Schools and small robot labs teach picking with light desktop arms. What they pick changes weekly: fruit, cups, toys, printed parts. Hard jaws bruise or drop such things, and classrooms have no compressed air. They need an electric three-finger soft gripper, ordered from a catalogue, that a teacher can bolt on and run from the arm's own controller. When someone hits the stop button the supply goes dead, and the work must stay gripped. Gripping surfaces get dirty and worn, so pupils should be able to change them without tools.

The wrist follows ISO 9409-1-50-4-M6: four M6 threads on a 50 mm circle, a 31.5 H7 bore and a 6 mm dowel. The controller has one spare channel for a two-phase stepping motor, with a four-way, 2.5 mm pitch connector. Rooms are dry and somewhat dusty.

We are a small aluminium milling shop. Moulds and dies are made outside, and all tooling together may cost 25,000 euros. One fitter assembles with hand tools and an arbor press.

| Need | Target or limit |
|---|---|
| Volume | 1,000 a year |
| Cost, parts and labour | 110 euros |
| Payload | 0.5 kg |
| Grip, halfway up a finger | about 8 N per finger |
| Circle between fingertips | 10 mm or less closed, 110 mm or more open |
| Full opening or closing | within 1 s |
| Supply | 24 V, 10 W |
| Height above wrist face, in any position | 185 mm |
| Circle swept by the open fingers | 160 mm |
| Mass | 500 g |
| Life | 100,000 grips |

**Design reasoning**

Two demands pull against each other: a gentle 8 N per finger, and a grip that survives a dead supply. I start with the second, because it decides the drive.

**Holding on without current**

If an object pushes back with 8 N about 56 mm from a finger's pivot, that finger needs 0.45 N m, and three need 1.35 N m. A small stepping motor could give that through a planetary gearbox of about 5:1, but the gearbox runs backwards when the current goes, so I would have to add a brake. A Tr8 x 2 screw does both jobs. Its lead angle is 5.2 degrees, below the 6 to 12 degrees of friction angle I expect, so it locks itself. A faster screw of 8 mm lead would stand at atan(8 / 22) = 20 degrees and let go.

The cost limit favours a motor whose shaft is already the screw, bought with its nut: no coupling, no extra bearings. I take a NEMA 17, 34 mm long, rated 0.28 N m at 1.3 A. With the driver set to 0.8 A about 0.17 N m is left. A thrust of 90 N takes 90 N x 3.5 mm x tan(17 degrees), or 0.1 N m at the bad end of the friction range. Gripping pulls the screw outward, so the front ball bearing bears on the shoulder in its cap.

By the same sum 0.17 N m pushes about 160 N; after some losses I count on a stall at about 140 N, or 230 N if someone sets the full 1.3 A. I size the linkage for 340 N. A well greased screw can push harder still, so the stresses need a wide margin.

**Three fingers from one nut**

Fingers sliding straight outward would keep their pads parallel. But with the pads at 55 mm radius, a finger 30 mm deep at its root ends near 87 mm, outside the 80 mm that the swept circle allows. Swinging fingers stay inside it.

A three-armed carrier rides on the nut. From each arm a 14 mm link goes up to a rocker, 15.6 mm from the rocker's pivot. The pivots stand at 36.5 mm radius, 24 mm above a base plate on the motor. Ten millimetres of lift, five turns, swings each finger 36.6 degrees. Toothed sectors could give the same swing, but they need gear cutting; links need only plain milling and reamed holes, and they also keep the nut from turning. At 0.1 N m that costs each link 0.1 / (3 x 0.0184) = 1.8 N sideways.

The effective lever of each link's thrust stays between 14.6 and 16.1 mm over the stroke. So 30 N per link gives 0.44 to 0.48 N m, and about 8 N halfway up the finger at any opening.

At 340 N each link pulls with up to 118 N, and with the object halfway up the fingers each post is pressed down with up to 130 N. On the base plate's lobe, 14.6 wide and 3.42 thick, that makes 130 x 11 / 28.5 = 50 MPa, against a yield of about 275 MPa for 6061-T6; at the rated 90 N it is 13 MPa, against a fatigue strength of about 95 MPa. The 3 mm hardened pivot pin sees about 80 MPa between post and side plate, and bears over 1,000 MPa. Strength is not the difficulty here; play and wear are.

So the hinges turn on hardened 3 mm pins or on a 4.5 mm stainless tube, never on a thread. Their holes are reamed, anodised and greased, with 0.05 to 0.07 mm of clearance. Posts and links are both 14.6 mm wide. Two nylon spacers at the post, or two 2 mm bosses on the link, fill the 19 mm between the side plates to within 0.4 mm.

Carrier, posts and links are milled, which is the shop's own trade. The base plate is laser-cut and then bored in one set-up. The side plates, 6,000 a year, justify a small die; both sides of a finger use the same flat blank.

**A finger that gives**

A stiff finger with a soft pad touches a round fruit along one short line. I want the finger itself to wrap, without air: two walls that converge toward the tip, joined by ribs that hinge at thin necks. Push on the front wall and the tip curls round the object. The walls are 2.2 mm, and six ribs sit 10.2 mm apart with 1 mm necks. It is moulded in TPU of 95 Shore A. Printing would save the mould, but 3,000 fingers a year at perhaps two hours each would not suit this price. One mould serves all three positions. It parts in the finger's middle plane, so every cell opens to both sides with half a degree of draft.

TPU is too slippery and too hard to be the gripping face. A silicone sleeve caps the tip and tucks soft tabs into the cells. Once the tabs are peeled out, it pulls off by hand.

The screws through the root would crush TPU, so they clamp the side plates on metal tubes. The outer screw has no tube: its shank passes the post with only 0.3 mm to spare at full opening, and its nut is just run up to the plate.

**Ends of travel**

A self-locking screw driven hard against a stop can jam there. On closing, a set screw under each carrier arm lands on the base plate. The controller homes there slowly at half current, so that it can back off, and then counts steps. On opening, the nut meets a disc spring that lies free under a shoulder screw at the screw's end and gives up to 0.25 mm. Opening is also done at half current once the grip is off.

**On and off the wrist**

The motor overhangs the wrist's screw holes, so the flange goes on first, by itself, with its M6 heads sunk below its face. The motor then stands on that face, and two spigots fit its rear recesses. Two M3 x 40 screws run through base plate and motor and 4.6 mm into the spigots and the flange under them. At 0.8 N m each clamps with roughly 0.8 / (0.2 x 0.003) = 1.3 kN. To remove the gripper, open the fingers and back both screws out 5 mm with a 2.5 mm ball-end key; one of them needs the key leaning 25 degrees.

One four-wire lead goes from the rear cap to the controller, and no wire crosses a moving joint of the gripper. The user ties it to the wrist.

The fitter joins flange, motor and base plate, builds the carrier with nut and links, and runs it down the screw. The end washer and its screw follow. Each rocker is stacked on the bench round its finger and post, lowered over its link, screwed on from below and joined to the link by one last screw.

**Against the brief**

- Payload, 0.5 kg: missed where friction alone must hold, to be tested where the fingers wrap round. This is the weakest point. On a 60 mm object the pads flare about 16 degrees toward the tips. With friction of 0.5 and no curl, three pads hold 3 x 8 x (0.48 - 0.28) = 4.8 N, about the weight of 4.9 N and no margin. I would trust 0.25 kg there, and 0.5 kg only where the fingers wrap round and tests bear it out. The sleeve needs a silicone that tests show to keep a friction of 0.72 when dusty: 3 x 8 x (0.69 - 0.28) = 9.8 N, twice the weight, though it may wear sooner. Large smooth objects are worse: near full opening, at 30 degrees, even that holds only 2.9 N. Does the buyer need 0.5 kg there too?
- Grip: met by calculation, about 8 N at 90 N of thrust. Nothing senses it, and at stall a pad presses 12 N or more, so fragile work depends on counted steps. How many steps past contact give 8 N has to be measured.
- Fingertip circle: met, about 8 mm closed (limit 10) and 124 mm open (at least 110).
- Time: 10 mm at the 15 mm/s that the supply allows is 0.67 s plus ramps. Met if the motor holds its torque at 450 rpm; to be tested.
- Supply: 24 V met; 10 W, at 90 N and 15 mm/s, hangs on the losses in the iron and the driver, which are to be tested. At 20 mm/s, 6.3 W of shaft power and about 3.1 W of copper loss would make 9.4 W, and those other losses would take more than the 0.6 W left. So the controller keeps to 15 mm/s: 4.7 + 3.1 = 7.8 W, which leaves them 2.2 W. The driver is set to 0.8 A for the same reason: at 1 A the copper would take 4.8 W.
- Grip with the supply dead: the screw stays put by its lead angle, to be tested under vibration. How long the grip lasts isn't shown, since TPU and silicone relax under load. That loss has to be measured, and the buyer must say how long the work has to hang.
- Height: met, 160 mm of the 185 allowed, as the tips pass their highest point.
- Swept circle: met, about 136 mm of 160.
- Mass: open, with an estimate of about 495 g without the lead. A motor 40 mm long, of 302 g, would make it 555 g; the one of 34 mm is about 242 g, and 555 - 60 = 495 g. The shorter motor costs thrust at stall, about 140 N instead of 200 N. 90 N takes only 0.1 of its 0.17 N m, but the torque left at speed has to be tested, and the whole gripper weighed with its lead, since 5 g leaves hardly any room for an error in the estimate.
- Life: to be tested. Pressure in the side plates' pivot holes is only about 3 MPa at rated thrust, but the screw is uncovered and dust will reach its grease. The test must run in dust and settle whether regreasing is enough or the screw needs a cover.
- Sleeve change without tools: met by the layout; how easily pupils tuck in twelve tabs is to be tested.
- Wrist and controller: the fits are met, with the standard's bolt circle, boss and dowel hole, and a four-way 2.5 mm plug on the lead. The lead is only about 0.22 m long, which leaves the connection open: the buyer must say how far the controller is from the wrist, and the lead must be made to suit.
- Cost and tooling at 1,000 a year: not costed. Before release, parts and the fitter's time must be added up against 110 euros, and the two moulds and the side plates' die against 25,000. The motor with its own screw, the absence of brake, sensor and covers, and one mould for all three fingers help to keep within both limits.

The model that follows still has the first sleeve. Its silicone must be settled by tests before the gripper is released.

design.py (build123d, millimetres) builds the pieces and their assembly, and ends with product, the parts list, where each made piece names the folder of its shop programs. Its other words: bodies: what moves as one, the first standing still; joins: how the copies of a body hold; joints: a tree, each at 0 in the pose drawn; stops: copies that meet at the end of a range; loops: pins that close a linkage; couples: gears, screws, belts and cables; cables: drawn only; order: each copy with the way it comes from, and how far; show: about six seconds of the product at work; beside: lies by the product; yearly: how many are made in a year; spec: the ratings, loads, sizes and flows of such a product; drives: what moves each axis; tools: tool points with their payload; unit: two parts of one bought reducer or screw. Part 1 of 2:

FILE: design.py
"""Electric three-finger fin-ray gripper.

A lead-screw stepper lifts a three-armed carrier. Three forked links keep it from turning and swing three rockers
on their posts, and each rocker clamps a soft ribbed finger in a silicone sleeve. It stands closed; 10 mm of lift
(5 turns) swings each finger 36.6 degrees, and opens the tips from a circle of 8 mm to one of 124 mm.
At its rated 90 N each pad presses with about 8 N. The screw locks itself, so the grip holds without current.
"""
import math

from build123d import *


# Holes and fits
M3, M3_PITCH, M3_CORE = 3, 0.5, 2.5
M3_CLEAR = 3.4
M3_CLOSE = 3.2
M4, M4_PITCH, M4_CORE = 4, 0.7, 3.3
M4_CLOSE = 4.3
BUTTON_HEADS = {M3: (5.7, 1.65, 2), M4: (7.6, 2.2, 2.5)}  # ISO 7380: across, high, key
PIN_D = 3
PIN_PRESS = 2.98  # reamed; 0.012 to 0.028 tight on an m6 dowel pin
PIN_RUN = 3.07  # reamed, then anodised and greased: about 0.05 of play on a dowel pin
LEAD_IN = 0.3  # chamfer at the mouth of a hole
EDGE = 0.3  # edge break
FINGER_ANGLES = (270, 30, 150)

# Robot flange: the tool side of ISO 9409-1-50-4-M6. It goes on the wrist first, by itself, with four ISO 7380 M6 x 10 and the wrist's
# 6 mm dowel, which are not supplied. The motor then stands over their heads, and the two base screws draw it down on the flange.
FLANGE_D = 63
FLANGE_T = 6
WRIST_PCD = 50
WRIST_HOLE = 6.6
WRIST_CBORE = 11
WRIST_CBORE_DEPTH = 4
CENTRING_D, CENTRING_H = 31.48, 3  # h7 once anodised, for the wrist's 31.5 H7 bore
CENTRING_LEAD_IN = 0.5
HOLLOW_D, HOLLOW_DEPTH = 25, 6  # lightens the centring boss
DOWEL_HOLE, DOWEL_ANGLE = 6, 45  # H7, on the bolt circle
SPIGOT_D, SPIGOT_H = 5.9, 2  # two, tapped for the base screws; they centre and clock the motor in its free screw recesses, with 0.1 of play
NOSE_R = 0.4  # turned inside corner

# Motor: NEMA 17 face, with four holes on a 31 square and a 22 pilot. Two are tapped M3 for its tie screws; the other two are plain right through
MOTOR_W = 42.3
MOTOR_PITCH = 31
PILOT_D = 22
PILOT_H = 2
REAR_CAP_L = 9
STACK_L = 16.5
FRONT_CAP_L = 8.5
CAP_CORNER_D = 54
STACK_CORNER_D = 50.5
CAP_FOOT_R, CAP_SEAM = 1, 0.2  # the rear cap's round edge, and the caps' bevel along the stack
CAP_FLOOR = 2.5
CAP_ROOM_AF = 36.6
CAP_BOSS_D = 20
CAP_HOLE_D = 12
TIE_SCREW_L, TIE_HEAD_H = 26, 2
TIE_RECESS_D, TIE_RECESS = 6, 3.3
POLES = 8
POLE_TEETH = 6
POLE_W = 4.4
SHOE_R = 14.4
YOKE_AF = 35.6
STATOR_BORE = 26
AIR_GAP = 0.1
ROTOR_TEETH = 50
ROTOR_STACK_L = 7
TOOTH_GAP = 0.9
TOOTH_DEPTH = 0.7
MAGNET_D, MAGNET_L = 23, 2
BOBBIN_H, BOBBIN_WALL, LINER = 4, 0.8, 0.5
COIL_R, COIL_DEPTH, COIL_BUILD = 15, 2.2, 2.7
FILM_T = 0.2
BEARING_D, BEARING_W = 16, 5  # 688 in front, 625 behind
JOURNAL_D = 5
FRONT_RING_D, REAR_RING_D = 10.6, 8.5  # the inner rings
WAVE_SEAT, WAVE_H, WAVE_T = 1.6, 0.9, 0.2
SOCKET_W, SOCKET_H, SOCKET_Y, SOCKET_DEPTH = 16, 4.8, 18.5, 7.5  # mates with JST PHR-6
BOARD_W, BOARD_T, BOARD_Y = 14, 1, 12

# Lead screw Tr8 x 2 and its flanged nut. Its lead angle of 5.2 degrees lies under the friction angle, 6 to 12.
SCREW_D = 8
SCREW_ROOT_D = 5.8
SCREW_PITCH = 2  # one start
SCREW_CREST, SCREW_FLANK = 0.73, 15
NUT_D, NUT_T = 22, 3.5
NUT_BARREL_D, NUT_L, NUT_STUB = 10.2, 15, 1.5
NUT_PCD, NUT_HOLE = 16, 3.5
STROKE = 10
DISC_BORE, DISC_D, DISC_T, DISC_H = 5.2, 10, 0.5, 0.75  # the end washer, DIN 2093 A 10: it cushions the nut at full opening, so that it doesn't jam
SHOULDER_D, SHOULDER_L = 5, 1  # of the end screw; it carries the end washer without clamping it
END_HEAD_D, END_HEAD_H, END_KEY = 9, 4, 2.5
END_NECK_D, END_NECK_L = 3, 1
END_SCREW_L, END_THREAD_DEPTH, END_DRILL_DEPTH = 6, 7, 9

# Base plate and posts
BASE_T = 3.42  # stock plate
BASE_AF = 51
BASE_CORNER_R = 7
BASE_NOTCH_R = 2.5
LOBE_CORNER_R = 0.5
PILOT_BORE = 22.1
PIVOT_R = 36.5
PIVOT_H = 24
POST_T = 7.5
HINGE_W = 14.6  # posts and links; with two spacers or bosses it leaves 0.4 of side play
POST_SCREW_PITCH = 8
POST_SCREW_L = 10
POST_THREAD_DEPTH, POST_DRILL_DEPTH = 8, 10.5
MORTISE_W, MORTISE_L, MORTISE_R, MORTISE_DEPTH = 5.6, 12.2, 2.1, 1.2  # under each post
TENON_PLAY, TENON_H = 0.06, 1  # the tenon reaches from screw to screw, and squares the post within 0.4 degrees
BASE_SCREW_L = 40  # through base plate and motor, and 4.6 into the flange's spigots

# Carrier and links
CARRIER_T = 4.5
CARRIER_BORE = 10.4
ARM_W, ARM_H = 6, 7
ARM_ROOT_R = 2.5
ARM_END_R = 3
NUT_SEAT_D = 22.6
NUT_SCREW_L = 8
STOP_SCREW_R = 14.5  # a set screw under each arm stands on the base plate when the fingers are closed
STOP_SCREW_L = 10
LINK_PIN_R = 18.4
LINK_L = 14
LINK_T = 7
FORK_W = 6.2  # 0.2 of play on the arm
FORK_DEPTH, FORK_CORNER_R, FORK_LEAD_IN = 8, 2.5, 0.5
LINK_PIN_L = 14  # pressed in until it is 0.3 under both cheeks
LINK_BOSS_H = 2  # on each side of the link's upper eye
LINK_BORE = 4.57  # reamed, then anodised and greased: about 0.06 of play on the link tube
SPACER_D, SPACER_L = 6, 2

# Rocker. Its sizes run from the middle of the finger's root holes: x toward the back, z toward the tip.
TILT = 16.5  # the closed finger leans in by this much
SWING = 36.7  # from closed to open
LINK_SWING = (-1.4, 4.8)
ROOT_PITCH, ROOT_HOLES = 6, 4
PIVOT_AT = (3.3, -13.3)
LINK_AT = (-12.2, -12)
TIE_AT = (9.5, -14)  # the outer screw; its shank clears the post by 0.3 at full opening
PLATE_T = 1.9  # stock sheet
PLATE_CORNERS = (  # x, z, radius
    (-14, 5.7, 1), (-18.4, -19.2, 4.7), (-6, -14.8, 6), (2.5, -18.4, 12), (10.8, -18.4, 4), (16.6, -9.5, 3), (14, 5.7, 1))
PLATE_EDGE_R = 0.3  # from the die and the tumbler
PIVOT_PIN_L = 24  # pressed against a stop in the fixture, 4.7 proud of each side of the post; it fills both plates
ROCKER_SCREW_L = 28
TUBE_D = 4.5  # three screws clamp the plates on metal tubes: the finger grips two, and the link turns on the third
ROOT_TUBE_HOLE, ROOT_SPARE_HOLE = 4.4, 3.1  # in the finger

# Finger
FINGER_W = 19
FINGER_DEPTH = 30  # at the root holes
FINGER_SLOPE = 10  # each wall against the axis
FINGER_TAPER = 2.7  # each side, above the root
ROOT_BOTTOM, ROOT_TOP = -7, 6
TIP_Z = 77.5
FINGER_WALL = 2.2
RIBS, FIRST_RIB, RIB_PITCH = 6, 15.3, 10.2
STIFF_RIBS = 4  # the lower ribs are thick between their necks
RIB_T, RIB_NECK_T, RIB_NECK_L, RIB_RAMP = 2.4, 1, 1.6, 1.2
TIP_CELL_END = 69
CELL_R = 0.4
ROOT_POCKETS = ((-4.4, 26, 1.6), (4, 24, 1.2))  # z, length, width: they core out the root behind the side plates
ROOT_WEB = 2
DRAFT = 0.5

# Sleeve
PAD_T = 2.2
SLEEVE_SIDE = 1.5
CAP_BACK, CAP_FLARE = 1.4, 4  # the cap's back wall at its rim, and the angle at which it thickens toward the tip
CAP_Z, CAP_TOP = 66.8, 79
SLEEVE_R, CAP_R, RIM_R = 1.2, 2.5, 0.6  # its long edges, the cap's shoulder, and the hem and the cap's rim
FLANK = 3  # how far the sleeve's sides reach behind the finger's face
TAB_REACH, TAB_L = 4.2, 4
TAB_HOOK = 1.2  # how far a tab reaches into its cell
NET_PITCH, NET_LAND, NET_DEPTH = 5, 0.7, 0.4
NET_COLUMNS, NET_ROWS = 3, 13  # whole diamonds across and along
NET_HEM, NET_END = 1.2, 1.6  # plain length at the hem and at the tip
SEAM_W, SEAM_H = 0.3, 0.15

# Lead, which is supplied loose: x, y and roll of its ribbon on the floor, from the motor plug to the driver plug
WIRE_D = 1.3
LEAD_WAY = ((148, 121, 0), (134, 120, 20), (102, 106, 25), (69, 80, 35), (57, 57, 75), (67, 35, 10), (92, 28, 0), (123, 35, 0), (144, 43, 0))
PH_WAYS, PH_PITCH, PH_SIZE = 6, 2, (6.9, 13.8, 4.5)  # JST PHR-6
XH_WAYS, XH_PITCH, XH_SIZE = 4, 2.5, (7.8, 12.3, 4.1)  # JST XHP-4
PH_HEADING, XH_HEADING = 5, 20

# Worked out
FLANGE_Z = CENTRING_H
MOTOR_Z = FLANGE_Z + FLANGE_T
STACK_Z = MOTOR_Z + REAR_CAP_L
FRONT_CAP_Z = STACK_Z + STACK_L
BASE_Z = FRONT_CAP_Z + FRONT_CAP_L
POST_Z = BASE_Z + BASE_T
PIVOT_Z = POST_Z + PIVOT_H
TENON_W = MORTISE_W - TENON_PLAY
LOBE_R = PIVOT_R + POST_T / 2
ARM_R = LINK_PIN_R + ARM_H / 2
ROTOR_L = 2 * ROTOR_STACK_L + MAGNET_L
ROTOR_Z = STACK_Z + (STACK_L - ROTOR_L) / 2
REAR_BEARING_Z = MOTOR_Z + WAVE_SEAT + WAVE_H
FRONT_BEARING_Z = BASE_Z - BEARING_W
BOARD_Z = STACK_Z - SOCKET_H - BOARD_T
PLATE_FACE = FINGER_W / 2 + PLATE_T
ROOT_AT = [((k - (ROOT_HOLES - 1) / 2) * ROOT_PITCH, 0) for k in range(ROOT_HOLES)]
ROOT_SCREWS, ROOT_SPARES = (ROOT_AT[0], ROOT_AT[-1]), ROOT_AT[1:-1]
RIB_Z = [FIRST_RIB + k * RIB_PITCH for k in range(RIBS)]
TAB_Z = [z - RIB_PITCH / 2 for z in RIB_Z]
HEM_Z = TAB_Z[0] - TAB_L / 2
PAD_L = (CAP_TOP - HEM_Z) / math.cos(math.radians(FINGER_SLOPE))
MOTOR_HOLES = [(x * MOTOR_PITCH / 2, y * MOTOR_PITCH / 2) for x, y in ((1, -1), (1, 1), (-1, 1), (-1, -1))]
ROCKER = Pos(PIVOT_R, 0, PIVOT_Z) * Rot(0, -TILT, 0) * Pos(-PIVOT_AT[0], 0, -PIVOT_AT[1])
LINK_TOP = (ROCKER * Pos(LINK_AT[0], 0, LINK_AT[1])).position
LINK_LEAN = math.degrees(math.asin((LINK_TOP.X - LINK_PIN_R) / LINK_L))
LINK_PIN_Z = LINK_TOP.Z - LINK_L * math.cos(math.radians(LINK_LEAN))
CARRIER_Z = LINK_PIN_Z - ARM_H / 2
NUT_Z = CARRIER_Z + CARRIER_T
OPEN_STOP_Z = NUT_Z - NUT_STUB + NUT_L + STROKE
SCREW_END_Z = OPEN_STOP_Z + DISC_H - SHOULDER_L
THREAD_L = SCREW_END_Z - BASE_Z - PILOT_H
ON_FLOOR = (Align.CENTER, Align.CENTER, Align.MIN)
HANGING = (Align.CENTER, Align.CENTER, Align.MAX)


def polar(radius, angle, across=0):
    """The point at that radius and angle, moved sideways by across."""
    a = math.radians(angle)
    return (radius * math.cos(a) - across * math.sin(a), radius * math.sin(a) + across * math.cos(a))


def half_depth(z):
    """From the finger's axis to its face or its back."""
    return FINGER_DEPTH / 2 - z * math.tan(math.radians(FINGER_SLOPE))


def half_width(z):
    return FINGER_W / 2 - max(z - ROOT_TOP, 0) * math.tan(math.radians(FINGER_TAPER))


def half_cell(z):
    return half_depth(z) - FINGER_WALL / math.cos(math.radians(FINGER_SLOPE))


def cap_back(z):
    return CAP_BACK + (z - CAP_Z) * math.tan(math.radians(CAP_FLARE))


def mouths(part, diameter):
    """The round edges of that diameter."""
    return part.edges().filter_by(GeomType.CIRCLE).filter_by(lambda e: e.is_closed and abs(2 * e.radius - diameter) < 1e-4)


WRIST_HOLES = [polar(WRIST_PCD / 2, 90 * k) for k in range(4)]
DOWEL_AT = polar(WRIST_PCD / 2, DOWEL_ANGLE)
FOOT_HOLES = [(0, side * POST_SCREW_PITCH / 2) for side in (-1, 1)]
POST_HOLES = [polar(PIVOT_R, a, y) for a in FINGER_ANGLES for _, y in FOOT_HOLES]
BASE_SCREWS, TIE_SCREWS = MOTOR_HOLES[::2], MOTOR_HOLES[1::2]
STOP_HOLES = [polar(STOP_SCREW_R, a) for a in FINGER_ANGLES]
NUT_HOLES = [polar(NUT_PCD / 2, 45 + 90 * k) for k in range(4)]


# ---------------------------------------------------------------- made pieces

def make_robot_flange():
    """z = 0 is the face that lies on the wrist."""
    with BuildPart() as flange:
        Cylinder(FLANGE_D / 2, FLANGE_T, align=ON_FLOOR)
        Cylinder(CENTRING_D / 2, CENTRING_H, align=HANGING)
        with Locations((0, 0, -CENTRING_H)):
            Cylinder(HOLLOW_D / 2, HOLLOW_DEPTH, align=ON_FLOOR, mode=Mode.SUBTRACT)
        with Locations((0, 0, FLANGE_T)), Locations(*BASE_SCREWS):
            Cylinder(SPIGOT_D / 2, SPIGOT_H, align=ON_FLOOR)
        fillet(mouths(flange, CENTRING_D).sort_by(Axis.Z)[-1], NOSE_R)
        chamfer(mouths(flange, CENTRING_D).sort_by(Axis.Z)[0], CENTRING_LEAD_IN)
        chamfer([*mouths(flange, FLANGE_D), *mouths(flange, SPIGOT_D).group_by(Axis.Z)[-1], mouths(flange, HOLLOW_D).sort_by(Axis.Z)[0]], EDGE)
        with Locations(Plane.XY.offset(FLANGE_T)), Locations(*WRIST_HOLES):
            CounterBoreHole(WRIST_HOLE / 2, WRIST_CBORE / 2, WRIST_CBORE_DEPTH)
        with Locations(DOWEL_AT):
            Hole(DOWEL_HOLE / 2)
        with Locations(*BASE_SCREWS):
            Hole(M3 / 2)
        chamfer([*mouths(flange, WRIST_CBORE).group_by(Axis.Z)[-1], *mouths(flange, DOWEL_HOLE)], LEAD_IN)
    return flange.part


def base_outline():
    with BuildSketch() as outline:
        RegularPolygon(BASE_AF / 2, 6, major_radius=False)
        fillet(outline.vertices(), BASE_CORNER_R)
        with PolarLocations(LOBE_R / 2, len(FINGER_ANGLES), FINGER_ANGLES[0]):
            RectangleRounded(LOBE_R, HINGE_W, LOBE_CORNER_R)
        notch = math.hypot(BASE_AF / 2, HINGE_W / 2)
        fillet(outline.vertices().filter_by(lambda v: abs(math.hypot(v.X, v.Y) - notch) < 1e-4), BASE_NOTCH_R)
    return outline.sketch


def make_base_plate():
    outline = base_outline()
    with BuildPart() as plate:
        extrude(outline, BASE_T)
        chamfer([e for f in plate.faces().filter_by(Axis.Z) for e in f.edges()], EDGE)
        Hole(PILOT_BORE / 2)
        with Locations(*MOTOR_HOLES):
            Hole(M3_CLEAR / 2)
        with BuildSketch(Plane.XY.offset(BASE_T)), PolarLocations(PIVOT_R, len(FINGER_ANGLES), FINGER_ANGLES[0]):
            RectangleRounded(MORTISE_W, MORTISE_L, MORTISE_R)
        extrude(amount=-MORTISE_DEPTH, mode=Mode.SUBTRACT)
        with Locations(*POST_HOLES):
            Hole(M4_CLOSE / 2)
        chamfer(mouths(plate, PILOT_BORE), LEAD_IN)
    return plate.part


def post_outline(below=0):
    with BuildSketch() as outline:
        with Locations((0, PIVOT_H)):
            Rectangle(POST_T, PIVOT_H + below, align=(Align.CENTER, Align.MAX))
            Circle(POST_T / 2)
    return outline.sketch


def make_post():
    outline = Plane.XZ * post_outline()
    with BuildPart() as post:
        extrude(outline, HINGE_W / 2, both=True)
        chamfer([e for f in post.faces().filter_by(Axis.Y) for e in f.edges().sort_by(Axis.Z)[1:]], EDGE)
        with Locations(Plane.XZ), Locations((0, PIVOT_H)):
            Hole(PIN_PRESS / 2)
        chamfer(mouths(post, PIN_PRESS), LEAD_IN)
        Box(TENON_W, POST_SCREW_PITCH, TENON_H, align=HANGING)
        chamfer(post.edges().group_by(Axis.Z)[0].filter_by(Axis.Y), LEAD_IN)
        with Locations((0, 0, -TENON_H)), Locations(*FOOT_HOLES):
            Cylinder(M4 / 2, TENON_H + POST_THREAD_DEPTH, align=ON_FLOOR, mode=Mode.SUBTRACT)
            Cylinder(M4_CORE / 2, TENON_H + POST_DRILL_DEPTH, align=ON_FLOOR, mode=Mode.SUBTRACT)
    return post.part


def carrier_outline():
    with BuildSketch() as outline:
        Circle(NUT_D / 2)
        with PolarLocations(ARM_R / 2, len(FINGER_ANGLES), FINGER_ANGLES[0]):
            Rectangle(ARM_R, ARM_W)
        fillet(outline.vertices().filter_by(lambda v: abs(math.hypot(v.X, v.Y) - NUT_D / 2) < 1e-4
                                            and any(math.dist((v.X, v.Y), polar(NUT_D / 2, a)) < ARM_W for a in FINGER_ANGLES)), ARM_ROOT_R)
    return outline.sketch


def make_carrier():
    outline = carrier_outline()
    with BuildPart() as carrier:
        extrude(outline, ARM_H)
        fillet(carrier.edges().filter_by(Plane.XY).filter_by(lambda e: abs(math.hypot(e.center().X, e.center().Y) - ARM_R) < 1e-4), ARM_END_R)
        with Locations((0, 0, CARRIER_T)):
            Cylinder(NUT_SEAT_D / 2, ARM_H, align=ON_FLOOR, mode=Mode.SUBTRACT)
        Hole(CARRIER_BORE / 2)
        with Locations(*NUT_HOLES, *STOP_HOLES):
            Hole(M3 / 2)
        for angle in FINGER_ANGLES:
            with Locations(Rot(0, 0, angle) * Pos(LINK_PIN_R, 0, ARM_H / 2) * Rot(90, 0, 0)):
                Cylinder(PIN_PRESS / 2, ARM_W, mode=Mode.SUBTRACT)
        chamfer(mouths(carrier, CARRIER_BORE) + mouths(carrier, PIN_PRESS), LEAD_IN)
    return carrier.part


def link_outline():
    with BuildSketch() as outline:
        with Locations((0, LINK_L / 2)):
            SlotCenterToCenter(LINK_L, LINK_T, rotation=90)
    return outline.sketch


def make_link():
    outline = Plane.XZ * link_outline()
    with BuildPart() as link:
        extrude(outline, HINGE_W / 2, both=True)
        with Locations(Plane.XZ), Locations((0, LINK_L)):
            Cylinder(LINK_T / 2, HINGE_W + 2 * LINK_BOSS_H)
        chamfer([link.faces().sort_by(Axis.Y)[k].edge() for k in (0, -1)], EDGE)
        with Locations(Plane.XZ):
            Hole(PIN_RUN / 2)
            with Locations((0, LINK_L)):
                Hole(LINK_BORE / 2)
        chamfer(mouths(link, PIN_RUN) + mouths(link, LINK_BORE), LEAD_IN)
        with BuildSketch(Plane.YZ):
            RectangleRounded(FORK_W, 2 * FORK_DEPTH, FORK_CORNER_R)
            with Locations((0, -LINK_T / 2)):
                Trapezoid(FORK_W + 2 * FORK_LEAD_IN, FORK_LEAD_IN, 45, align=(Align.CENTER, Align.MIN))
        extrude(amount=LINK_T, both=True, mode=Mode.SUBTRACT)
    return link.part


def plate_outline():
    with BuildSketch() as outline:
        Polygon(*[(x, z) for x, z, _ in PLATE_CORNERS], align=None)
        for x, z, radius in PLATE_CORNERS:
            fillet(outline.vertices().sort_by_distance((x, z, 0))[0], radius)
    return outline.sketch


def make_side_plate():
    outline = plate_outline()
    with BuildPart() as plate:
        extrude(outline, PLATE_T)
        fillet([e for f in plate.faces().filter_by(Axis.Z) for e in f.edges()], PLATE_EDGE_R)
        with Locations(*ROOT_AT, TIE_AT, LINK_AT):
            Hole(M3_CLOSE / 2)
        with Locations(PIVOT_AT):
            Hole(PIN_RUN / 2)
    return plate.part


def rib_edge(k, side):
    """The upper (1) or lower (-1) edge of a rib, from the finger's face to its back."""
    neck, thick = RIB_Z[k] + side * RIB_NECK_T / 2, RIB_Z[k] + side * RIB_T / 2
    half = [(half_cell(neck), neck)]
    if k < STIFF_RIBS:
        x = half_cell(RIB_Z[k]) - RIB_NECK_L
        half += [(x, neck), (x - RIB_RAMP, thick)]
    return [(-x, z) for x, z in half] + half[::-1]


def make_finger():
    floors = [[(-half_cell(ROOT_TOP), ROOT_TOP), (half_cell(ROOT_TOP), ROOT_TOP)], *[rib_edge(k, 1) for k in range(RIBS)]]
    roofs = [*[rib_edge(k, -1) for k in range(RIBS)], [(-half_cell(TIP_CELL_END), TIP_CELL_END), (half_cell(TIP_CELL_END), TIP_CELL_END)]]
    with BuildPart() as finger:
        with BuildSketch(Plane.XZ) as side:
            with Locations((0, ROOT_BOTTOM)):
                Trapezoid(2 * half_depth(ROOT_BOTTOM), TIP_Z - ROOT_BOTTOM, 90 - FINGER_SLOPE, align=(Align.CENTER, Align.MIN))
            fillet(side.vertices(), 1)
        extrude(amount=FINGER_W / 2, both=True, taper=DRAFT)
        with BuildSketch(Plane.XZ) as cells:
            for floor, roof in zip(floors, roofs):
                Polygon(*floor, *roof[::-1], align=None)
            fillet(cells.vertices().filter_by(lambda v: abs(abs(v.X) - half_cell(v.Y)) < 1e-4), CELL_R)
            with Locations(*ROOT_SCREWS):
                Circle(ROOT_TUBE_HOLE / 2)
            with Locations(*ROOT_SPARES):
                Circle(ROOT_SPARE_HOLE / 2)
        extrude(amount=FINGER_W / 2, both=True, taper=-DRAFT, mode=Mode.SUBTRACT)
        for way in (-1, 1):
            with BuildSketch(Plane.XZ.offset(way * ROOT_WEB / 2)):
                for z, length, width in ROOT_POCKETS:
                    with Locations((0, z)):
                        SlotOverall(length, width)
            extrude(amount=way * FINGER_W / 2, taper=-DRAFT, mode=Mode.SUBTRACT)
        with BuildSketch(Plane.YZ):
            Polygon((half_width(TIP_Z), TIP_Z), (FINGER_W / 2, ROOT_TOP), (FINGER_W, ROOT_TOP), (FINGER_W, TIP_Z + 1), (half_width(TIP_Z), TIP_Z + 1), align=None)
            mirror(about=Plane.YZ)
        extrude(amount=FINGER_DEPTH, both=True, mode=Mode.SUBTRACT)
    return finger.part


def wedge(low, high, face=0, backs=(0, 0), side=0):
    """The finger's outside between two heights, grown at its face, back and sides."""
    with BuildPart() as body:
        for z, back in zip((low, high), backs):
            with BuildSketch(Plane.XY.offset(z)), Locations(((back - face) / 2, 0)):
                Rectangle(2 * half_depth(z) + face + back, 2 * (half_width(z) + side))
        loft()
    return body.part


def pad_plane():
    """The sleeve's gripping face, from the middle of its hem."""
    lean = math.radians(FINGER_SLOPE)
    return Plane((-half_depth(HEM_Z) - PAD_T, 0, HEM_Z), x_dir=(0, -1, 0), z_dir=(-math.cos(lean), 0, math.sin(lean)))


def make_sleeve():
    outside, inside = wedge(HEM_Z, CAP_TOP, PAD_T, (cap_back(HEM_Z), cap_back(CAP_TOP)), SLEEVE_SIDE), wedge(HEM_Z - 1, TIP_Z)
    behind = lambda depth, z: (depth - half_depth(z), z)
    back = lambda z: half_depth(z) + cap_back(z)
    ramp, diamond = TAB_REACH - FLANK, NET_PITCH / math.sqrt(2) - NET_LAND
    with BuildPart() as seam:  # the mould's seam, over the top of the cap and down its back
        with BuildSketch(Plane.XZ) as line:
            Polygon(behind(SLEEVE_R - PAD_T, CAP_TOP + SEAM_H), (0, CAP_Z + RIM_R), *[(back(z) + SEAM_H, z) for z in (CAP_Z + RIM_R, CAP_TOP + SEAM_H)], align=None)
            fillet(line.vertices().group_by(Axis.Y)[-1].sort_by(Axis.X)[-1], CAP_R + SEAM_H)
        extrude(amount=SEAM_W / 2, both=True)
    with BuildPart() as sleeve:
        add(outside)
        fillet(sleeve.edges().group_by(Axis.Z)[-1].sort_by(Axis.X)[-1], CAP_R)
        sides, nose = sleeve.edges().filter_by(lambda e: abs(e.center().Y) > 1), sleeve.edges().group_by(Axis.Z)[-1].sort_by(Axis.X)[0]
        fillet([*sides.filter_by(lambda e: e.center().Z > HEM_Z + 1), nose], SLEEVE_R)
        fillet(sleeve.edges().group_by(Axis.Z)[0], RIM_R)
        with BuildSketch(Plane.XZ) as opening:  # open at the back, below the cap
            flank = [behind(TAB_REACH, HEM_Z - 1)]
            for z in TAB_Z:
                if z > TAB_Z[0]:
                    flank += [behind(FLANK, z - TAB_L / 2 - ramp / 2), behind(TAB_REACH, z - TAB_L / 2)]
                flank += [behind(TAB_REACH, z + TAB_L / 2), behind(FLANK, z + TAB_L / 2 + ramp / 2)]
            Polygon((FINGER_DEPTH, HEM_Z - 1), (back(CAP_Z), CAP_TOP), (back(CAP_Z), CAP_Z), behind(FLANK, CAP_Z), *flank[::-1], align=None)
            fillet(opening.vertices().sort_by_distance((back(CAP_Z), CAP_Z, 0))[0], RIM_R)
        extrude(amount=FINGER_W, both=True, mode=Mode.SUBTRACT)
        add(seam)
        add(inside, mode=Mode.SUBTRACT)
        for z, rib in zip(TAB_Z, RIB_Z):  # tabs, which hook behind the finger's front wall and under the next rib
            low, high, top = z - TAB_L / 2, z + TAB_L / 2, rib - RIB_NECK_T / 2
            for way in (-1, 1):
                with BuildSketch(Plane.XZ.offset(way * (half_width(z) - TAB_HOOK))):
                    Polygon((-half_cell(low), low), behind(TAB_REACH, low), behind(TAB_REACH, high), behind(FLANK, high + ramp / 2), behind(FLANK, top),
                            (CELL_R - half_cell(top), top), (-half_cell(top - CELL_R), top - CELL_R), align=None)
                extrude(amount=way * (TAB_HOOK + SLEEVE_SIDE / 2))
        with BuildSketch(pad_plane()):  # diamond net on the gripping face
            for more in (0, 1):
                with Locations((0, PAD_L / 2)), GridLocations(NET_PITCH, NET_PITCH, NET_COLUMNS + more, NET_ROWS + more):
                    Rectangle(diamond, diamond, rotation=45)
            with Locations((0, NET_HEM)):
                Trapezoid(2 * half_width(HEM_Z) - NET_LAND, PAD_L - NET_HEM - NET_END, 90 - FINGER_TAPER, align=(Align.CENTER, Align.MIN), mode=Mode.INTERSECT)
        extrude(amount=NET_DEPTH, dir=(1, 0, 0), mode=Mode.SUBTRACT)  # along the draw of the plate that moulds it
    return sleeve.part


# ---------------------------------------------------------------- the bought motor, part by part

def motor_outline(corner_d):
    with BuildSketch() as outline:
        Rectangle(MOTOR_W, MOTOR_W)
        Circle(corner_d / 2, mode=Mode.INTERSECT)
        fillet(outline.vertices(), 1.5)
    return outline.sketch


def octagon(across_flats):
    with BuildSketch() as outline:
        RegularPolygon(across_flats / 2, POLES, major_radius=False, rotation=180 / POLES)
    return outline.sketch


def make_motor_rear_cap():
    outline, room = motor_outline(CAP_CORNER_D), Pos(0, 0, CAP_FLOOR) * octagon(CAP_ROOM_AF)
    with BuildPart() as cap:
        extrude(outline, REAR_CAP_L)
        fillet(cap.edges().group_by(Axis.Z)[0], CAP_FOOT_R)
        chamfer(cap.edges().group_by(Axis.Z)[-1], CAP_SEAM)
        with Locations((0, SOCKET_Y + SOCKET_DEPTH / 2, CAP_FOOT_R)):  # shelf under the socket
            Box(SOCKET_W, SOCKET_DEPTH, CAP_FLOOR - CAP_FOOT_R, align=ON_FLOOR)
        extrude(room, REAR_CAP_L, mode=Mode.SUBTRACT)
        with Locations((0, MOTOR_W / 2, CAP_FLOOR)):
            Box(SOCKET_W + 0.2, MOTOR_W - CAP_BOSS_D, REAR_CAP_L, align=ON_FLOOR, mode=Mode.SUBTRACT)
        Cylinder(CAP_BOSS_D / 2, WAVE_SEAT + WAVE_H + BEARING_W, align=ON_FLOOR)
        with Locations((0, 0, WAVE_SEAT)):
            Cylinder(BEARING_D / 2, REAR_CAP_L, align=ON_FLOOR, mode=Mode.SUBTRACT)
        Hole(REAR_RING_D / 2)
        chamfer(mouths(cap, BEARING_D).sort_by(Axis.Z)[-1], LEAD_IN)
        chamfer(mouths(cap, REAR_RING_D).sort_by(Axis.Z)[0], EDGE)
        with Locations(Rot(180, 0, 0)), Locations(*MOTOR_HOLES):
            CounterBoreHole(M3_CLEAR / 2, TIE_RECESS_D / 2, TIE_RECESS)
    return cap.part


def make_motor_front_cap():
    outline, room = motor_outline(CAP_CORNER_D), octagon(CAP_ROOM_AF)
    with BuildPart() as cap:
        extrude(outline, FRONT_CAP_L)
        chamfer([e for f in cap.faces().filter_by(Axis.Z) for e in f.edges()], CAP_SEAM)
        extrude(room, FRONT_CAP_L - CAP_FLOOR, mode=Mode.SUBTRACT)
        with Locations((0, 0, FRONT_CAP_L)):
            Cylinder(PILOT_D / 2, PILOT_H, align=ON_FLOOR)
            Cylinder(CAP_BOSS_D / 2, BEARING_W, align=HANGING)
            Cylinder(BEARING_D / 2, BEARING_W, align=HANGING, mode=Mode.SUBTRACT)
        Hole(CAP_HOLE_D / 2)
        chamfer([mouths(cap, BEARING_D).sort_by(Axis.Z)[0], mouths(cap, PILOT_D).sort_by(Axis.Z)[-1]], LEAD_IN)
        with Locations(*TIE_SCREWS):
            Hole(M3 / 2)
        with Locations(*BASE_SCREWS):
            Hole(M3_CLEAR / 2)
    return cap.part


def make_motor_stator():
    outline, slots, pitch = motor_outline(STACK_CORNER_D), octagon(YOKE_AF), 360 / ROTOR_TEETH
    with BuildPart() as stator:
        with BuildSketch():
            add(outline)
            add(slots, mode=Mode.SUBTRACT)
            Circle(SHOE_R)
            with PolarLocations(YOKE_AF / 2, POLES):
                Rectangle(YOKE_AF / 2, POLE_W, align=(Align.MAX, Align.CENTER))
            Circle(STATOR_BORE / 2, mode=Mode.SUBTRACT)
            with PolarLocations(SHOE_R, POLES, 180 / POLES):
                Rectangle(4, 1.5, mode=Mode.SUBTRACT)  # the slots' mouths
            for k in range(POLE_TEETH - 1):
                with PolarLocations(STATOR_BORE / 2, POLES, (k + 1 - POLE_TEETH / 2) * pitch):
                    Rectangle(2 * TOOTH_DEPTH, TOOTH_GAP, mode=Mode.SUBTRACT)
            with Locations(*MOTOR_HOLES):
                Circle(M3_CLEAR / 2, mode=Mode.SUBTRACT)
        extrude(amount=STACK_L)
    return stator.part


def make_motor_bobbin():
    """One of two halves; it lies on the stack's end at z = 0."""
    rim, well = octagon(CAP_ROOM_AF - 0.2), octagon(2 * (COIL_R + COIL_DEPTH))
    with BuildPart() as bobbin:
        extrude(rim, BOBBIN_H)
        extrude(well, BOBBIN_H, mode=Mode.SUBTRACT)
        with PolarLocations(COIL_R, POLES):
            Box(BOBBIN_WALL, 2 * POLE_W, BOBBIN_H, align=(Align.MAX, Align.CENTER, Align.MIN))
            Box(COIL_DEPTH, POLE_W + 2 * LINER, BOBBIN_WALL, align=(Align.MIN, Align.CENTER, Align.MIN))
            with Locations((0, (POLE_W + LINER) / 2), (0, -(POLE_W + LINER) / 2)):
                Box(COIL_DEPTH, LINER, STACK_L / 2 - LINER, align=(Align.MIN, Align.CENTER, Align.MAX))
    return bobbin.part


def make_motor_coil():
    wide, long = POLE_W + 2 * LINER, STACK_L + 2 * BOBBIN_WALL
    with BuildPart() as coil:
        with BuildSketch(Plane.YZ):
            RectangleRounded(wide + 2 * COIL_BUILD, long + 2 * COIL_BUILD, COIL_BUILD)
            Rectangle(wide, long, mode=Mode.SUBTRACT)
        extrude(amount=COIL_DEPTH)
    return coil.part


def make_motor_film():
    outline = octagon(CAP_ROOM_AF - 0.2)
    with BuildPart() as film:
        extrude(outline, FILM_T)
        Hole(SHOE_R)
    return film.part


def make_motor_rotor_stack():
    radius = STATOR_BORE / 2 - AIR_GAP
    with BuildPart() as stack:
        with BuildSketch():
            Circle(radius)
            with PolarLocations(radius, ROTOR_TEETH):
                Rectangle(2 * TOOTH_DEPTH, TOOTH_GAP, mode=Mode.SUBTRACT)
            Circle(SCREW_D / 2, mode=Mode.SUBTRACT)
        extrude(amount=ROTOR_STACK_L)
    return stack.part


def ring(bore, outside, length, edge=0):
    with BuildPart() as body:
        Cylinder(outside / 2, length, align=ON_FLOOR)
        if edge:
            chamfer(mouths(body, outside), edge)
        Hole(bore / 2)
    return body.part


def make_motor_magnet():
    return ring(SCREW_D, MAGNET_D, MAGNET_L)


def make_motor_front_spacer():
    return ring(SCREW_D, FRONT_RING_D, FRONT_BEARING_Z - ROTOR_Z - ROTOR_L)


def make_motor_rear_spacer():
    return ring(JOURNAL_D, REAR_RING_D, ROTOR_Z - REAR_BEARING_Z - BEARING_W)


def make_front_bearing_inner():
    return ring(SCREW_D, FRONT_RING_D, BEARING_W)


def make_front_bearing_outer():
    return ring(FRONT_RING_D + 0.1, BEARING_D, BEARING_W, EDGE)


def make_rear_bearing_inner():
    return ring(JOURNAL_D, REAR_RING_D, BEARING_W)


def make_rear_bearing_outer():
    return ring(REAR_RING_D + 0.1, BEARING_D, BEARING_W, EDGE)


def make_motor_wave_washer():
    """At its working height; free it stands 1.9 high, and it presses with 20 N."""
    wave = (WAVE_H - WAVE_T) / 2
    rims = [Edge.make_spline([(*polar(d / 2, a), wave + wave * math.cos(math.radians(3 * a))) for a in range(0, 360, 10)], periodic=True)
            for d in (BEARING_D - 3.2, BEARING_D - 0.4)]
    with BuildPart() as washer:
        extrude(Face.make_surface_from_curves(*rims), amount=WAVE_T, dir=(0, 0, 1))
    return washer.part


def make_motor_lead_screw():
    """The rotor's shaft; z = 0 is where its thread starts, level with the motor's pilot."""
    start, half = BASE_Z + PILOT_H, lambda d: (SCREW_PITCH - SCREW_CREST - (SCREW_D - d) * math.tan(math.radians(SCREW_FLANK))) / 2
    with BuildPart() as groove:  # one turn
        with BuildLine() as turn:
            Helix(SCREW_PITCH, SCREW_PITCH, SCREW_D / 2)
        with BuildSketch(Plane.XZ):
            Polygon(*[(d / 2, way * half(d)) for d, way in ((SCREW_ROOT_D, -1), (SCREW_D + 0.4, -1), (SCREW_D + 0.4, 1), (SCREW_ROOT_D, 1))], align=None)
        sweep(path=turn.line, is_frenet=True)
    with BuildPart() as screw:
        Cylinder(SCREW_D / 2, THREAD_L, rotation=(0, 0, 90), align=ON_FLOOR)
        for k in range(math.ceil(THREAD_L / SCREW_PITCH)):
            with Locations((0, 0, (k + 0.5) * SCREW_PITCH)):
                add(groove, mode=Mode.SUBTRACT)
        with Locations((0, 0, THREAD_L)):
            Cylinder(M4 / 2, END_THREAD_DEPTH, align=HANGING, mode=Mode.SUBTRACT)
            Cylinder(M4_CORE / 2, END_DRILL_DEPTH, align=HANGING, mode=Mode.SUBTRACT)
        Cylinder(SCREW_D / 2, start - ROTOR_Z, align=HANGING)
        Cylinder(JOURNAL_D / 2, start - REAR_BEARING_Z, align=HANGING)
    return screw.part


def make_lead_nut():
    with BuildPart() as nut:
        Cylinder(NUT_D / 2, NUT_T, align=ON_FLOOR)
        with Locations((0, 0, -NUT_STUB)):
            Cylinder(NUT_BARREL_D / 2, NUT_L, align=ON_FLOOR)
        Hole(SCREW_D / 2 + 0.05)
        chamfer(mouths(nut, NUT_D) + mouths(nut, SCREW_D + 0.1), LEAD_IN)
        with Locations(*NUT_HOLES):
            Hole(NUT_HOLE / 2)
    return nut.part


def make_motor_board():
    """Joins the ends of the two windings to ways 1, 3, 4 and 6 of the socket."""
    with BuildPart() as board:
        with BuildSketch():
            with Locations((0, BOARD_Y)):
                Rectangle(BOARD_W, SOCKET_Y + SOCKET_DEPTH - BOARD_Y, align=(Align.CENTER, Align.MIN))
                Trapezoid(BOARD_W + 6, SOCKET_Y - BOARD_Y - 1, 45, align=(Align.CENTER, Align.MIN))
        extrude(amount=BOARD_T)
    return board.part


def make_motor_socket():
    """Six ways, open toward +y; z = 0 is the board's upper face."""
    with BuildPart() as socket:
        with Locations((0, SOCKET_Y, SOCKET_H)):
            Box(SOCKET_W, SOCKET_DEPTH, REAR_CAP_L - CAP_FLOOR, align=(Align.CENTER, Align.MIN, Align.MAX))
        with Locations((0, SOCKET_Y, 0)):
            Box(BOARD_W, SOCKET_DEPTH, BOARD_T, align=(Align.CENTER, Align.MIN, Align.MAX), mode=Mode.SUBTRACT)
        with Locations((0, SOCKET_Y + 1.5, 0.6)):
            Box(PH_SIZE[1] - 0.8, SOCKET_DEPTH, SOCKET_H - 1.2, align=(Align.CENTER, Align.MIN, Align.MIN), mode=Mode.SUBTRACT)
            Box((PH_WAYS - 1) * PH_PITCH - 1, SOCKET_DEPTH, SOCKET_H, align=(Align.CENTER, Align.MIN, Align.MIN), mode=Mode.SUBTRACT)  # keyway
            with Locations((0, 0, 1.6)), GridLocations(PH_PITCH, 1, PH_WAYS, 1):
                Box(0.5, 4, 0.5, align=(Align.CENTER, Align.MIN, Align.CENTER))
    return socket.part


# ---------------------------------------------------------------- standard parts

def plug(size, ways, pitch):
    """A crimp housing that lies on z = 0; the wires enter at x = 0."""
    long, wide, high = size
    with BuildPart() as housing:
        Box(long, wide - 1, high - 1, align=(Align.MIN, Align.CENTER, Align.MIN))
        Box(1, wide, high - 0.5, align=(Align.MIN, Align.CENTER, Align.MIN))
        with Locations((long / 2 + 1, 0, high - 1)):
            with GridLocations(1, (ways - 1) * pitch - pitch, 1, 2):
                Box(long - 2, 0.6, 1, align=ON_FLOOR)  # keys
            with GridLocations(1, pitch, 1, ways):
                Box(2.5, 1, 1.2, mode=Mode.SUBTRACT)  # the contacts' latch windows
        with Locations((0, 0, (high - 1) / 2)), GridLocations(1, pitch, 1, ways):
            Box(4, WIRE_D + 0.2, WIRE_D + 0.6, mode=Mode.SUBTRACT)
            with Locations((long, 0)):
                Box(3, 0.8, 0.8, mode=Mode.SUBTRACT)
    return housing.part


def make_motor_plug():
    return plug(PH_SIZE, PH_WAYS, PH_PITCH)


def make_driver_plug():
    return plug(XH_SIZE, XH_WAYS, XH_PITCH)


def button_screw(d, length):
    head, high, key = BUTTON_HEADS[d]
    crown, rim = (0.65 * key, high), (head / 2, high / 6)
    with BuildPart() as screw:
        with BuildSketch(Plane.XZ):
            with BuildLine():
                Polyline(crown, (0, high), (0, -length), (d / 2 - EDGE, -length), (d / 2, EDGE - length), (d / 2, 0), (head / 2, 0), rim)
                RadiusArc(rim, crown, -d)
            make_face()
        revolve()
        with BuildSketch(Plane.XY.offset(high)):
            RegularPolygon(key / 2, 6, major_radius=False)
        extrude(amount=-key / 2, mode=Mode.SUBTRACT)
    return screw.part


def cap_screw(length):
    with BuildPart() as screw:
        Cylinder(2.75, M3, align=ON_FLOOR)
        Cylinder(M3 / 2, length, align=HANGING)
        chamfer([screw.edges().sort_by(Axis.Z)[k] for k in (0, -1)], EDGE)
        with BuildSketch(Plane.XY.offset(M3)):
            RegularPolygon(1.25, 6, major_radius=False)
        extrude(amount=-1.6, mode=Mode.SUBTRACT)
    return screw.part


def make_motor_tie_screw():
    with BuildPart() as screw:
        Cylinder(2.8, TIE_HEAD_H, align=ON_FLOOR)
        fillet(screw.edges().sort_by(Axis.Z)[-1], 1.2)
        Cylinder(M3 / 2, TIE_SCREW_L, align=HANGING)
        with Locations((0, 0, TIE_HEAD_H)), PolarLocations(0, 2, angular_range=180):
            Box(3, 0.7, 1.5, align=HANGING, mode=Mode.SUBTRACT)
    return screw.part


def make_stop_screw():
    with BuildPart() as screw:
        Cylinder(M3 / 2, STOP_SCREW_L, align=HANGING)
        chamfer(mouths(screw, M3), EDGE)
        with BuildSketch():
            RegularPolygon(0.75, 6, major_radius=False)
        extrude(amount=-2, mode=Mode.SUBTRACT)
    return screw.part


def dowel(length):
    with BuildPart() as pin:
        Cylinder(PIN_D / 2, length, align=ON_FLOOR)
        chamfer(mouths(pin, PIN_D), LEAD_IN)
    return pin.part


def make_lock_nut():
    with BuildPart() as nut:
        with BuildSketch():
            RegularPolygon(2.75, 6, major_radius=False)
        extrude(amount=4)
        with BuildSketch(Plane.XZ):
            Polygon((M3 / 2, 0), (2.7, 0), (3.3, 0.35), (3.3, 2.05), (2.6, 2.45), (2.6, 3.6), (2.2, 4), (M3 / 2, 4), align=None)
        revolve(mode=Mode.INTERSECT)
    return nut.part


def make_spacer():
    return ring(M3_CLOSE, SPACER_D, SPACER_L, 0.2)


def make_tube():
    return ring(M3_CLOSE, TUBE_D, FINGER_W, 0.1)


def make_end_washer():
    """Unloaded; its outer edge stands on z = 0, toward the nut."""
    with BuildPart() as washer:
        with BuildSketch(Plane.XZ):
            Polygon((DISC_D / 2, 0), (DISC_D / 2, DISC_T), (DISC_BORE / 2, DISC_H), (DISC_BORE / 2, DISC_H - DISC_T), align=None)
        revolve()
    return washer.part


def make_end_screw():
    """Its shoulder seats on z = 0."""
    with BuildPart() as screw:
        Cylinder(SHOULDER_D / 2, SHOULDER_L, align=ON_FLOOR)
        with Locations((0, 0, SHOULDER_L)):
            Cylinder(END_HEAD_D / 2, END_HEAD_H, align=ON_FLOOR)
        Cylinder(END_NECK_D / 2, END_NECK_L, align=HANGING)
        with Locations((0, 0, -END_NECK_L)):
            Cylinder(M4 / 2, END_SCREW_L - END_NECK_L, align=HANGING)
        chamfer([screw.edges().sort_by(Axis.Z)[k] for k in (0, -1)], EDGE)
        with BuildSketch(Plane.XY.offset(SHOULDER_L + END_HEAD_H)):
            RegularPolygon(END_KEY / 2, 6, major_radius=False)
        extrude(amount=-END_HEAD_H / 2, mode=Mode.SUBTRACT)
    return screw.part


# ---------------------------------------------------------------- places

TURNS = [Rot(0, 0, a) for a in FINGER_ANGLES]
TOWARD_HEADS = Rot(-90, 0, 0)  # z along a hinge, toward the side of the screw heads
TOWARD_NUTS = Rot(90, 0, 0)
ROCKER_SCREWS = (*ROOT_SCREWS, TIE_AT, LINK_AT)
SPACER_Y = (HINGE_W / 2, -HINGE_W / 2 - SPACER_L)


def in_rocker(at, y):
    return ROCKER * Pos(at[0], y, at[1])

if __name__ == "__main__":
    post, link, side_plate, finger, sleeve = make_post(), make_link(), make_side_plate(), make_finger(), make_sleeve()
    bobbin, coil, rotor_stack = make_motor_bobbin(), make_motor_coil(), make_motor_rotor_stack()
    rocker_screw, post_screw, lock_nut, spacer = button_screw(M3, ROCKER_SCREW_L), button_screw(M4, POST_SCREW_L), make_lock_nut(), make_spacer()
    base_screw, nut_screw = cap_screw(BASE_SCREW_L), cap_screw(NUT_SCREW_L)
    tie_screw, stop_screw = make_motor_tie_screw(), make_stop_screw()
    pivot_pin, link_pin, root_tube, link_tube = dowel(PIVOT_PIN_L), dowel(LINK_PIN_L), make_tube(), make_tube()
    assembly = Compound(children=[
        Pos(0, 0, FLANGE_Z) * make_robot_flange(),  # Robot flange-1
        *[Pos(x, y, MOTOR_Z + TIE_RECESS) * Rot(180, 0, 0) * tie_screw for x, y in TIE_SCREWS],  # Motor tie screw
        Pos(0, 0, MOTOR_Z) * make_motor_rear_cap(),  # Motor rear cap-1
        Pos(0, 0, STACK_Z) * make_motor_stator(),  # Motor stator-1
        Pos(0, 0, FRONT_CAP_Z) * make_motor_front_cap(),  # Motor front cap-1
        Pos(0, 0, STACK_Z) * Rot(180, 0, 0) * bobbin,  # Motor bobbin-1
        Pos(0, 0, FRONT_CAP_Z) * bobbin,  # Motor bobbin-2
        *[Rot(0, 0, k * 360 / POLES) * Pos(COIL_R, 0, STACK_Z + STACK_L / 2) * coil for k in range(POLES)],  # Motor coil
        Pos(0, 0, STACK_Z - BOBBIN_H - FILM_T) * make_motor_film(),  # Motor film-1
        Pos(0, 0, BOARD_Z) * make_motor_board(),  # Motor board-1
        Pos(0, 0, BOARD_Z + BOARD_T) * make_motor_socket(),  # Motor socket-1
        Pos(0, 0, MOTOR_Z + WAVE_SEAT) * make_motor_wave_washer(),  # Motor wave washer-1
        Pos(0, 0, REAR_BEARING_Z) * make_rear_bearing_outer(),  # Rear bearing outer-1
        Pos(0, 0, REAR_BEARING_Z) * make_rear_bearing_inner(),  # Rear bearing inner-1
        Pos(0, 0, FRONT_BEARING_Z) * make_front_bearing_outer(),  # Front bearing outer-1
        Pos(0, 0, FRONT_BEARING_Z) * make_front_bearing_inner(),  # Front bearing inner-1
        Pos(0, 0, REAR_BEARING_Z + BEARING_W) * make_motor_rear_spacer(),  # Motor rear spacer-1
        Pos(0, 0, ROTOR_Z) * rotor_stack,  # Motor rotor stack-1
        Pos(0, 0, ROTOR_Z + ROTOR_STACK_L) * make_motor_magnet(),  # Motor magnet-1
        Pos(0, 0, ROTOR_Z + ROTOR_STACK_L + MAGNET_L) * Rot(0, 0, 180 / ROTOR_TEETH) * rotor_stack,  # Motor rotor stack-2
        Pos(0, 0, ROTOR_Z + ROTOR_L) * make_motor_front_spacer(),  # Motor front spacer-1
        Pos(0, 0, BASE_Z + PILOT_H) * make_motor_lead_screw(),  # Motor lead screw-1
        Pos(0, 0, BASE_Z) * make_base_plate(),  # Base plate-1
        *[Pos(x, y, POST_Z) * base_screw for x, y in BASE_SCREWS],  # Base screw
        *[turn * Pos(PIVOT_R, 0, POST_Z) * post for turn in TURNS],  # Post
        *[Pos(x, y, BASE_Z) * Rot(180, 0, 0) * post_screw for x, y in POST_HOLES],  # Post screw
        *[turn * in_rocker(PIVOT_AT, -PIVOT_PIN_L / 2) * TOWARD_HEADS * pivot_pin for turn in TURNS],  # Pivot pin
        Pos(0, 0, CARRIER_Z) * make_carrier(),  # Carrier-1
        *[Pos(x, y, POST_Z + STOP_SCREW_L) * stop_screw for x, y in STOP_HOLES],  # Stop screw
        Pos(0, 0, NUT_Z) * make_lead_nut(),  # Lead nut-1
        *[Pos(x, y, NUT_Z + NUT_T) * nut_screw for x, y in NUT_HOLES],  # Nut screw
        Pos(0, 0, OPEN_STOP_Z) * make_end_washer(),  # End washer-1
        Pos(0, 0, SCREW_END_Z) * make_end_screw(),  # End screw-1
        *[turn * Pos(LINK_PIN_R, -LINK_PIN_L / 2, LINK_PIN_Z) * TOWARD_HEADS * link_pin for turn in TURNS],  # Link pin
        *[turn * Pos(LINK_PIN_R, 0, LINK_PIN_Z) * Rot(0, LINK_LEAN, 0) * link for turn in TURNS],  # Link
        *[turn * in_rocker(LINK_AT, -FINGER_W / 2) * TOWARD_HEADS * link_tube for turn in TURNS],  # Link tube
        *[turn * in_rocker(PIVOT_AT, y) * TOWARD_HEADS * spacer for turn in TURNS for y in SPACER_Y],  # Spacer
        *[turn * in_rocker((0, 0), y) * TOWARD_NUTS * side_plate for turn in TURNS for y in (PLATE_FACE, -FINGER_W / 2)],  # Side plate
        *[turn * ROCKER * finger for turn in TURNS],  # Finger
        *[turn * ROCKER * sleeve for turn in TURNS],  # Sleeve
        *[turn * in_rocker(at, -FINGER_W / 2) * TOWARD_HEADS * root_tube for turn in TURNS for at in ROOT_SCREWS],  # Root tube
        *[turn * in_rocker(at, PLATE_FACE) * TOWARD_HEADS * rocker_screw for turn in TURNS for at in ROCKER_SCREWS],  # Rocker screw
        *[turn * in_rocker(at, -PLATE_FACE) * TOWARD_NUTS * lock_nut for turn in TURNS for at in ROCKER_SCREWS],  # Lock nut
        Pos(*LEAD_WAY[0][:2]) * Rot(0, 0, PH_HEADING) * make_motor_plug(),  # Motor plug-1
        Pos(*LEAD_WAY[-1][:2]) * Rot(0, 0, XH_HEADING) * make_driver_plug(),  # Driver plug-1
    ])


# ---------------------------------------------------------------- product

MOTOR = "lead screw stepper motor NEMA 17 x 34, Tr8 x 2, 35 long with its end tapped M4, two through holes, 0.28 N m, 3.1 V 1.3 A, with 6-pin socket"
HANDS = (("front", 1), ("right", 2), ("left", 3))


def copies(name, first, last):
    return [f"{name}-{k}" for k in range(first, last + 1)]


def share(name, n, each):
    """The copies of a piece that belong to finger n."""
    return copies(name, (n - 1) * each + 1, n * each)


def point(n, radius, z):
    return [*polar(radius, FINGER_ANGLES[n - 1]), z]


def hinge_axis(n, way=1):
    """Along finger n's hinges, toward the screw heads; a turn about it opens the finger."""
    return [*polar(0, FINGER_ANGLES[n - 1], way), 0]


def tapped(holes, start, end, d=M3, pitch=M3_PITCH):
    return [{"male": False, "d": d, "pitch": pitch, "from": [x, y, start], "to": [x, y, end]} for x, y in holes]


def machined(folder, **more):
    return {"folder": folder, "material": "aluminium 6061-T6", "finish": "anodised aluminium", **more}


def of_motor(material, finish, grams, **more):
    return {"bought": MOTOR, "material": material, "finish": finish, "grams": grams, **more}


def hardened_pin(length, grams):
    return {"bought": f"hardened dowel pin {PIN_D} m6 x {length}, stainless steel, ISO 8734", "material": "hardened stainless steel 420, 50 HRC",
            "finish": "stainless steel", "grams": grams}


def lead_wire(k, finish):
    """Wire k of the four, counted from the outside of the loop."""
    def at_plug(place, heading, size, across, way):
        x, y = polar(1, heading, across)
        return ["frame", [place[0] + x, place[1] + y, (size[2] - 1) / 2], [*polar(way, heading), 0]]
    through = [at_plug(LEAD_WAY[0], PH_HEADING, PH_SIZE, (2.5, 0.5, -0.5, -2.5)[k] * PH_PITCH, -1)]
    for before, here, after in zip(LEAD_WAY, LEAD_WAY[1:], LEAD_WAY[2:]):
        heading = math.degrees(math.atan2(after[1] - before[1], after[0] - before[0]))
        across, rise = polar(WIRE_D, here[2])
        x, y = polar(0, heading, (k - 1.5) * across)
        through.append(["frame", [here[0] + x, here[1] + y, WIRE_D / 2 + 0.1 + (3 - k) * rise], [*polar(1, heading), 0]])
    through.append(at_plug(LEAD_WAY[-1], XH_HEADING, XH_SIZE, (k - 1.5) * XH_PITCH, 1))
    return {"d": WIRE_D, "finish": finish, "through": through}


def winding_end(way, coil, side):
    """The wire from a way's pad on the motor board, round the bearing boss and between two poles, to the side of a coil."""
    angle, x = (coil - 1) * 360 / POLES, ((PH_WAYS + 1) / 2 - way) * PH_PITCH
    gap, pad = angle + side * 180 / POLES, math.degrees(math.atan2(BOARD_Y + 0.5, x))
    turn, z = math.copysign(1, gap - pad), STACK_Z - (1.5 if abs(gap - pad) < 30 else 2.5)
    through = [[[x, BOARD_Y + 0.5, BOARD_Z + BOARD_T], UP]]
    steps = int(abs(gap - pad) // 30)
    for k in range(1, steps + 1):
        a = pad + (gap - pad) * k / (steps + 1)
        through.append([[*polar(BOARD_Y, a), z], [*polar(0, a, turn), 0]])
    through.append([[*polar(SHOE_R, gap), z], [*polar(1, gap), 0]])
    through.append([[*polar(COIL_R + COIL_DEPTH / 2, angle, side * (POLE_W / 2 + LINER + COIL_BUILD)), STACK_Z - BOBBIN_WALL], [*polar(1, angle), 0.5]])
    return {"d": 0.3, "finish": "copper", "through": [["frame", *stop] for stop in through]}


GRIP_POINT = in_rocker((-half_depth(RIB_Z[3]) - PAD_T, RIB_Z[3]), 0).position
ROTOR = ["Motor lead screw-1", "Motor rotor stack-1", "Motor rotor stack-2", "Motor magnet-1", "Motor front spacer-1",
         "Motor rear spacer-1", "Front bearing inner-1", "Rear bearing inner-1"]
STATOR = ["Motor rear cap-1", "Motor stator-1", "Motor front cap-1", "Motor bobbin-1", "Motor bobbin-2", *copies("Motor coil", 1, POLES),
          "Motor film-1", "Motor board-1", "Motor socket-1", "Motor wave washer-1", "Front bearing outer-1", "Rear bearing outer-1",
          *copies("Motor tie screw", 1, 2)]
UP, DOWN = [0, 0, 1], [0, 0, -1]

product = {
    "name": "Electric three-finger fin-ray gripper",
    "yearly": 1000,
    "pieces": {
        "Robot flange": machined("robot_flange", threads=tapped(BASE_SCREWS, FLANGE_T + SPIGOT_H, 0)),
        "Base plate": machined("base_plate"),
        "Post": machined("post", threads=tapped(FOOT_HOLES, 0, POST_THREAD_DEPTH, M4, M4_PITCH)),
        "Carrier": machined("carrier", threads=tapped(NUT_HOLES, CARRIER_T, 0) + tapped(STOP_HOLES, ARM_H, 0)),
        "Link": machined("link"),
        "Side plate": {"folder": "side_plate", "material": "aluminium 5052-H32", "finish": "anodised aluminium"},
        "Finger": {"folder": "finger", "material": "TPU", "finish": "#62cfec plastic"},  # 95 Shore A
        "Sleeve": {"folder": "sleeve", "material": "silicone", "finish": "#ee3a1e rubber"},  # 50 Shore A
        # The motor is bought whole, with its nut; its grams are shared among its parts by estimate
        "Motor rear cap": of_motor("die-cast aluminium", "black paint", 21),
        "Motor front cap": of_motor("die-cast aluminium", "black paint", 21, threads=tapped(TIE_SCREWS, FRONT_CAP_L, 0)),
        "Motor stator": of_motor("laminated steel", "black paint", 88),
        "Motor bobbin": of_motor("PA6-GF30", "white plastic", 1.2),
        "Motor coil": of_motor("enamelled copper", "copper", 2.9),
        "Motor film": of_motor("PET", "white plastic", 0.1),
        "Motor board": of_motor("FR4", "green plastic", 0.5),
        "Motor socket": of_motor("PA6", "white plastic", 0.6),
        "Motor wave washer": of_motor("spring steel", "blackened steel", 0.1, flexible=True),
        "Front bearing outer": of_motor("bearing steel", "steel", 2.8),
        "Front bearing inner": of_motor("bearing steel", "steel", 1.2),
        "Rear bearing outer": of_motor("bearing steel", "steel", 3.6),
        "Rear bearing inner": of_motor("bearing steel", "steel", 1.4),
        "Motor rotor stack": of_motor("laminated steel", "steel", 23),
        "Motor magnet": of_motor("NdFeB", "nickel", 5.5),
        "Motor front spacer": of_motor("PA6", "black plastic", 0.2),
        "Motor rear spacer": of_motor("PA6", "white plastic", 0.1),
        "Motor lead screw": of_motor("stainless steel 304", "stainless steel", 20.6, threads=tapped([(0, 0)], THREAD_L, THREAD_L - END_THREAD_DEPTH, M4, M4_PITCH)),
        "Motor tie screw": of_motor("steel", "zinc steel", 1.7, threads=[{"male": True, "d": M3, "pitch": M3_PITCH, "from": [0, 0, 0], "to": [0, 0, -TIE_SCREW_L]}]),
        "Lead nut": of_motor("brass", "brass", 12, threads=tapped([(0, 0)], -NUT_STUB, NUT_L - NUT_STUB, SCREW_D, SCREW_PITCH)),
        # To free the flange, the base screws are backed out 5 mm and stay in the motor, which its own two tie screws keep shut.
        # With the fingers open, a 2.5 ball-end key reaches the front one straight and the rear one leaning 25 degrees; they are tightened to 0.8 N m.
        "Base screw": {"bought": f"ISO4762 M3x{BASE_SCREW_L}", "finish": "stainless steel"},
        # Nut, post, end and stop screws have a locking patch.
        "Nut screw": {"bought": f"ISO4762 M3x{NUT_SCREW_L}", "finish": "stainless steel"},
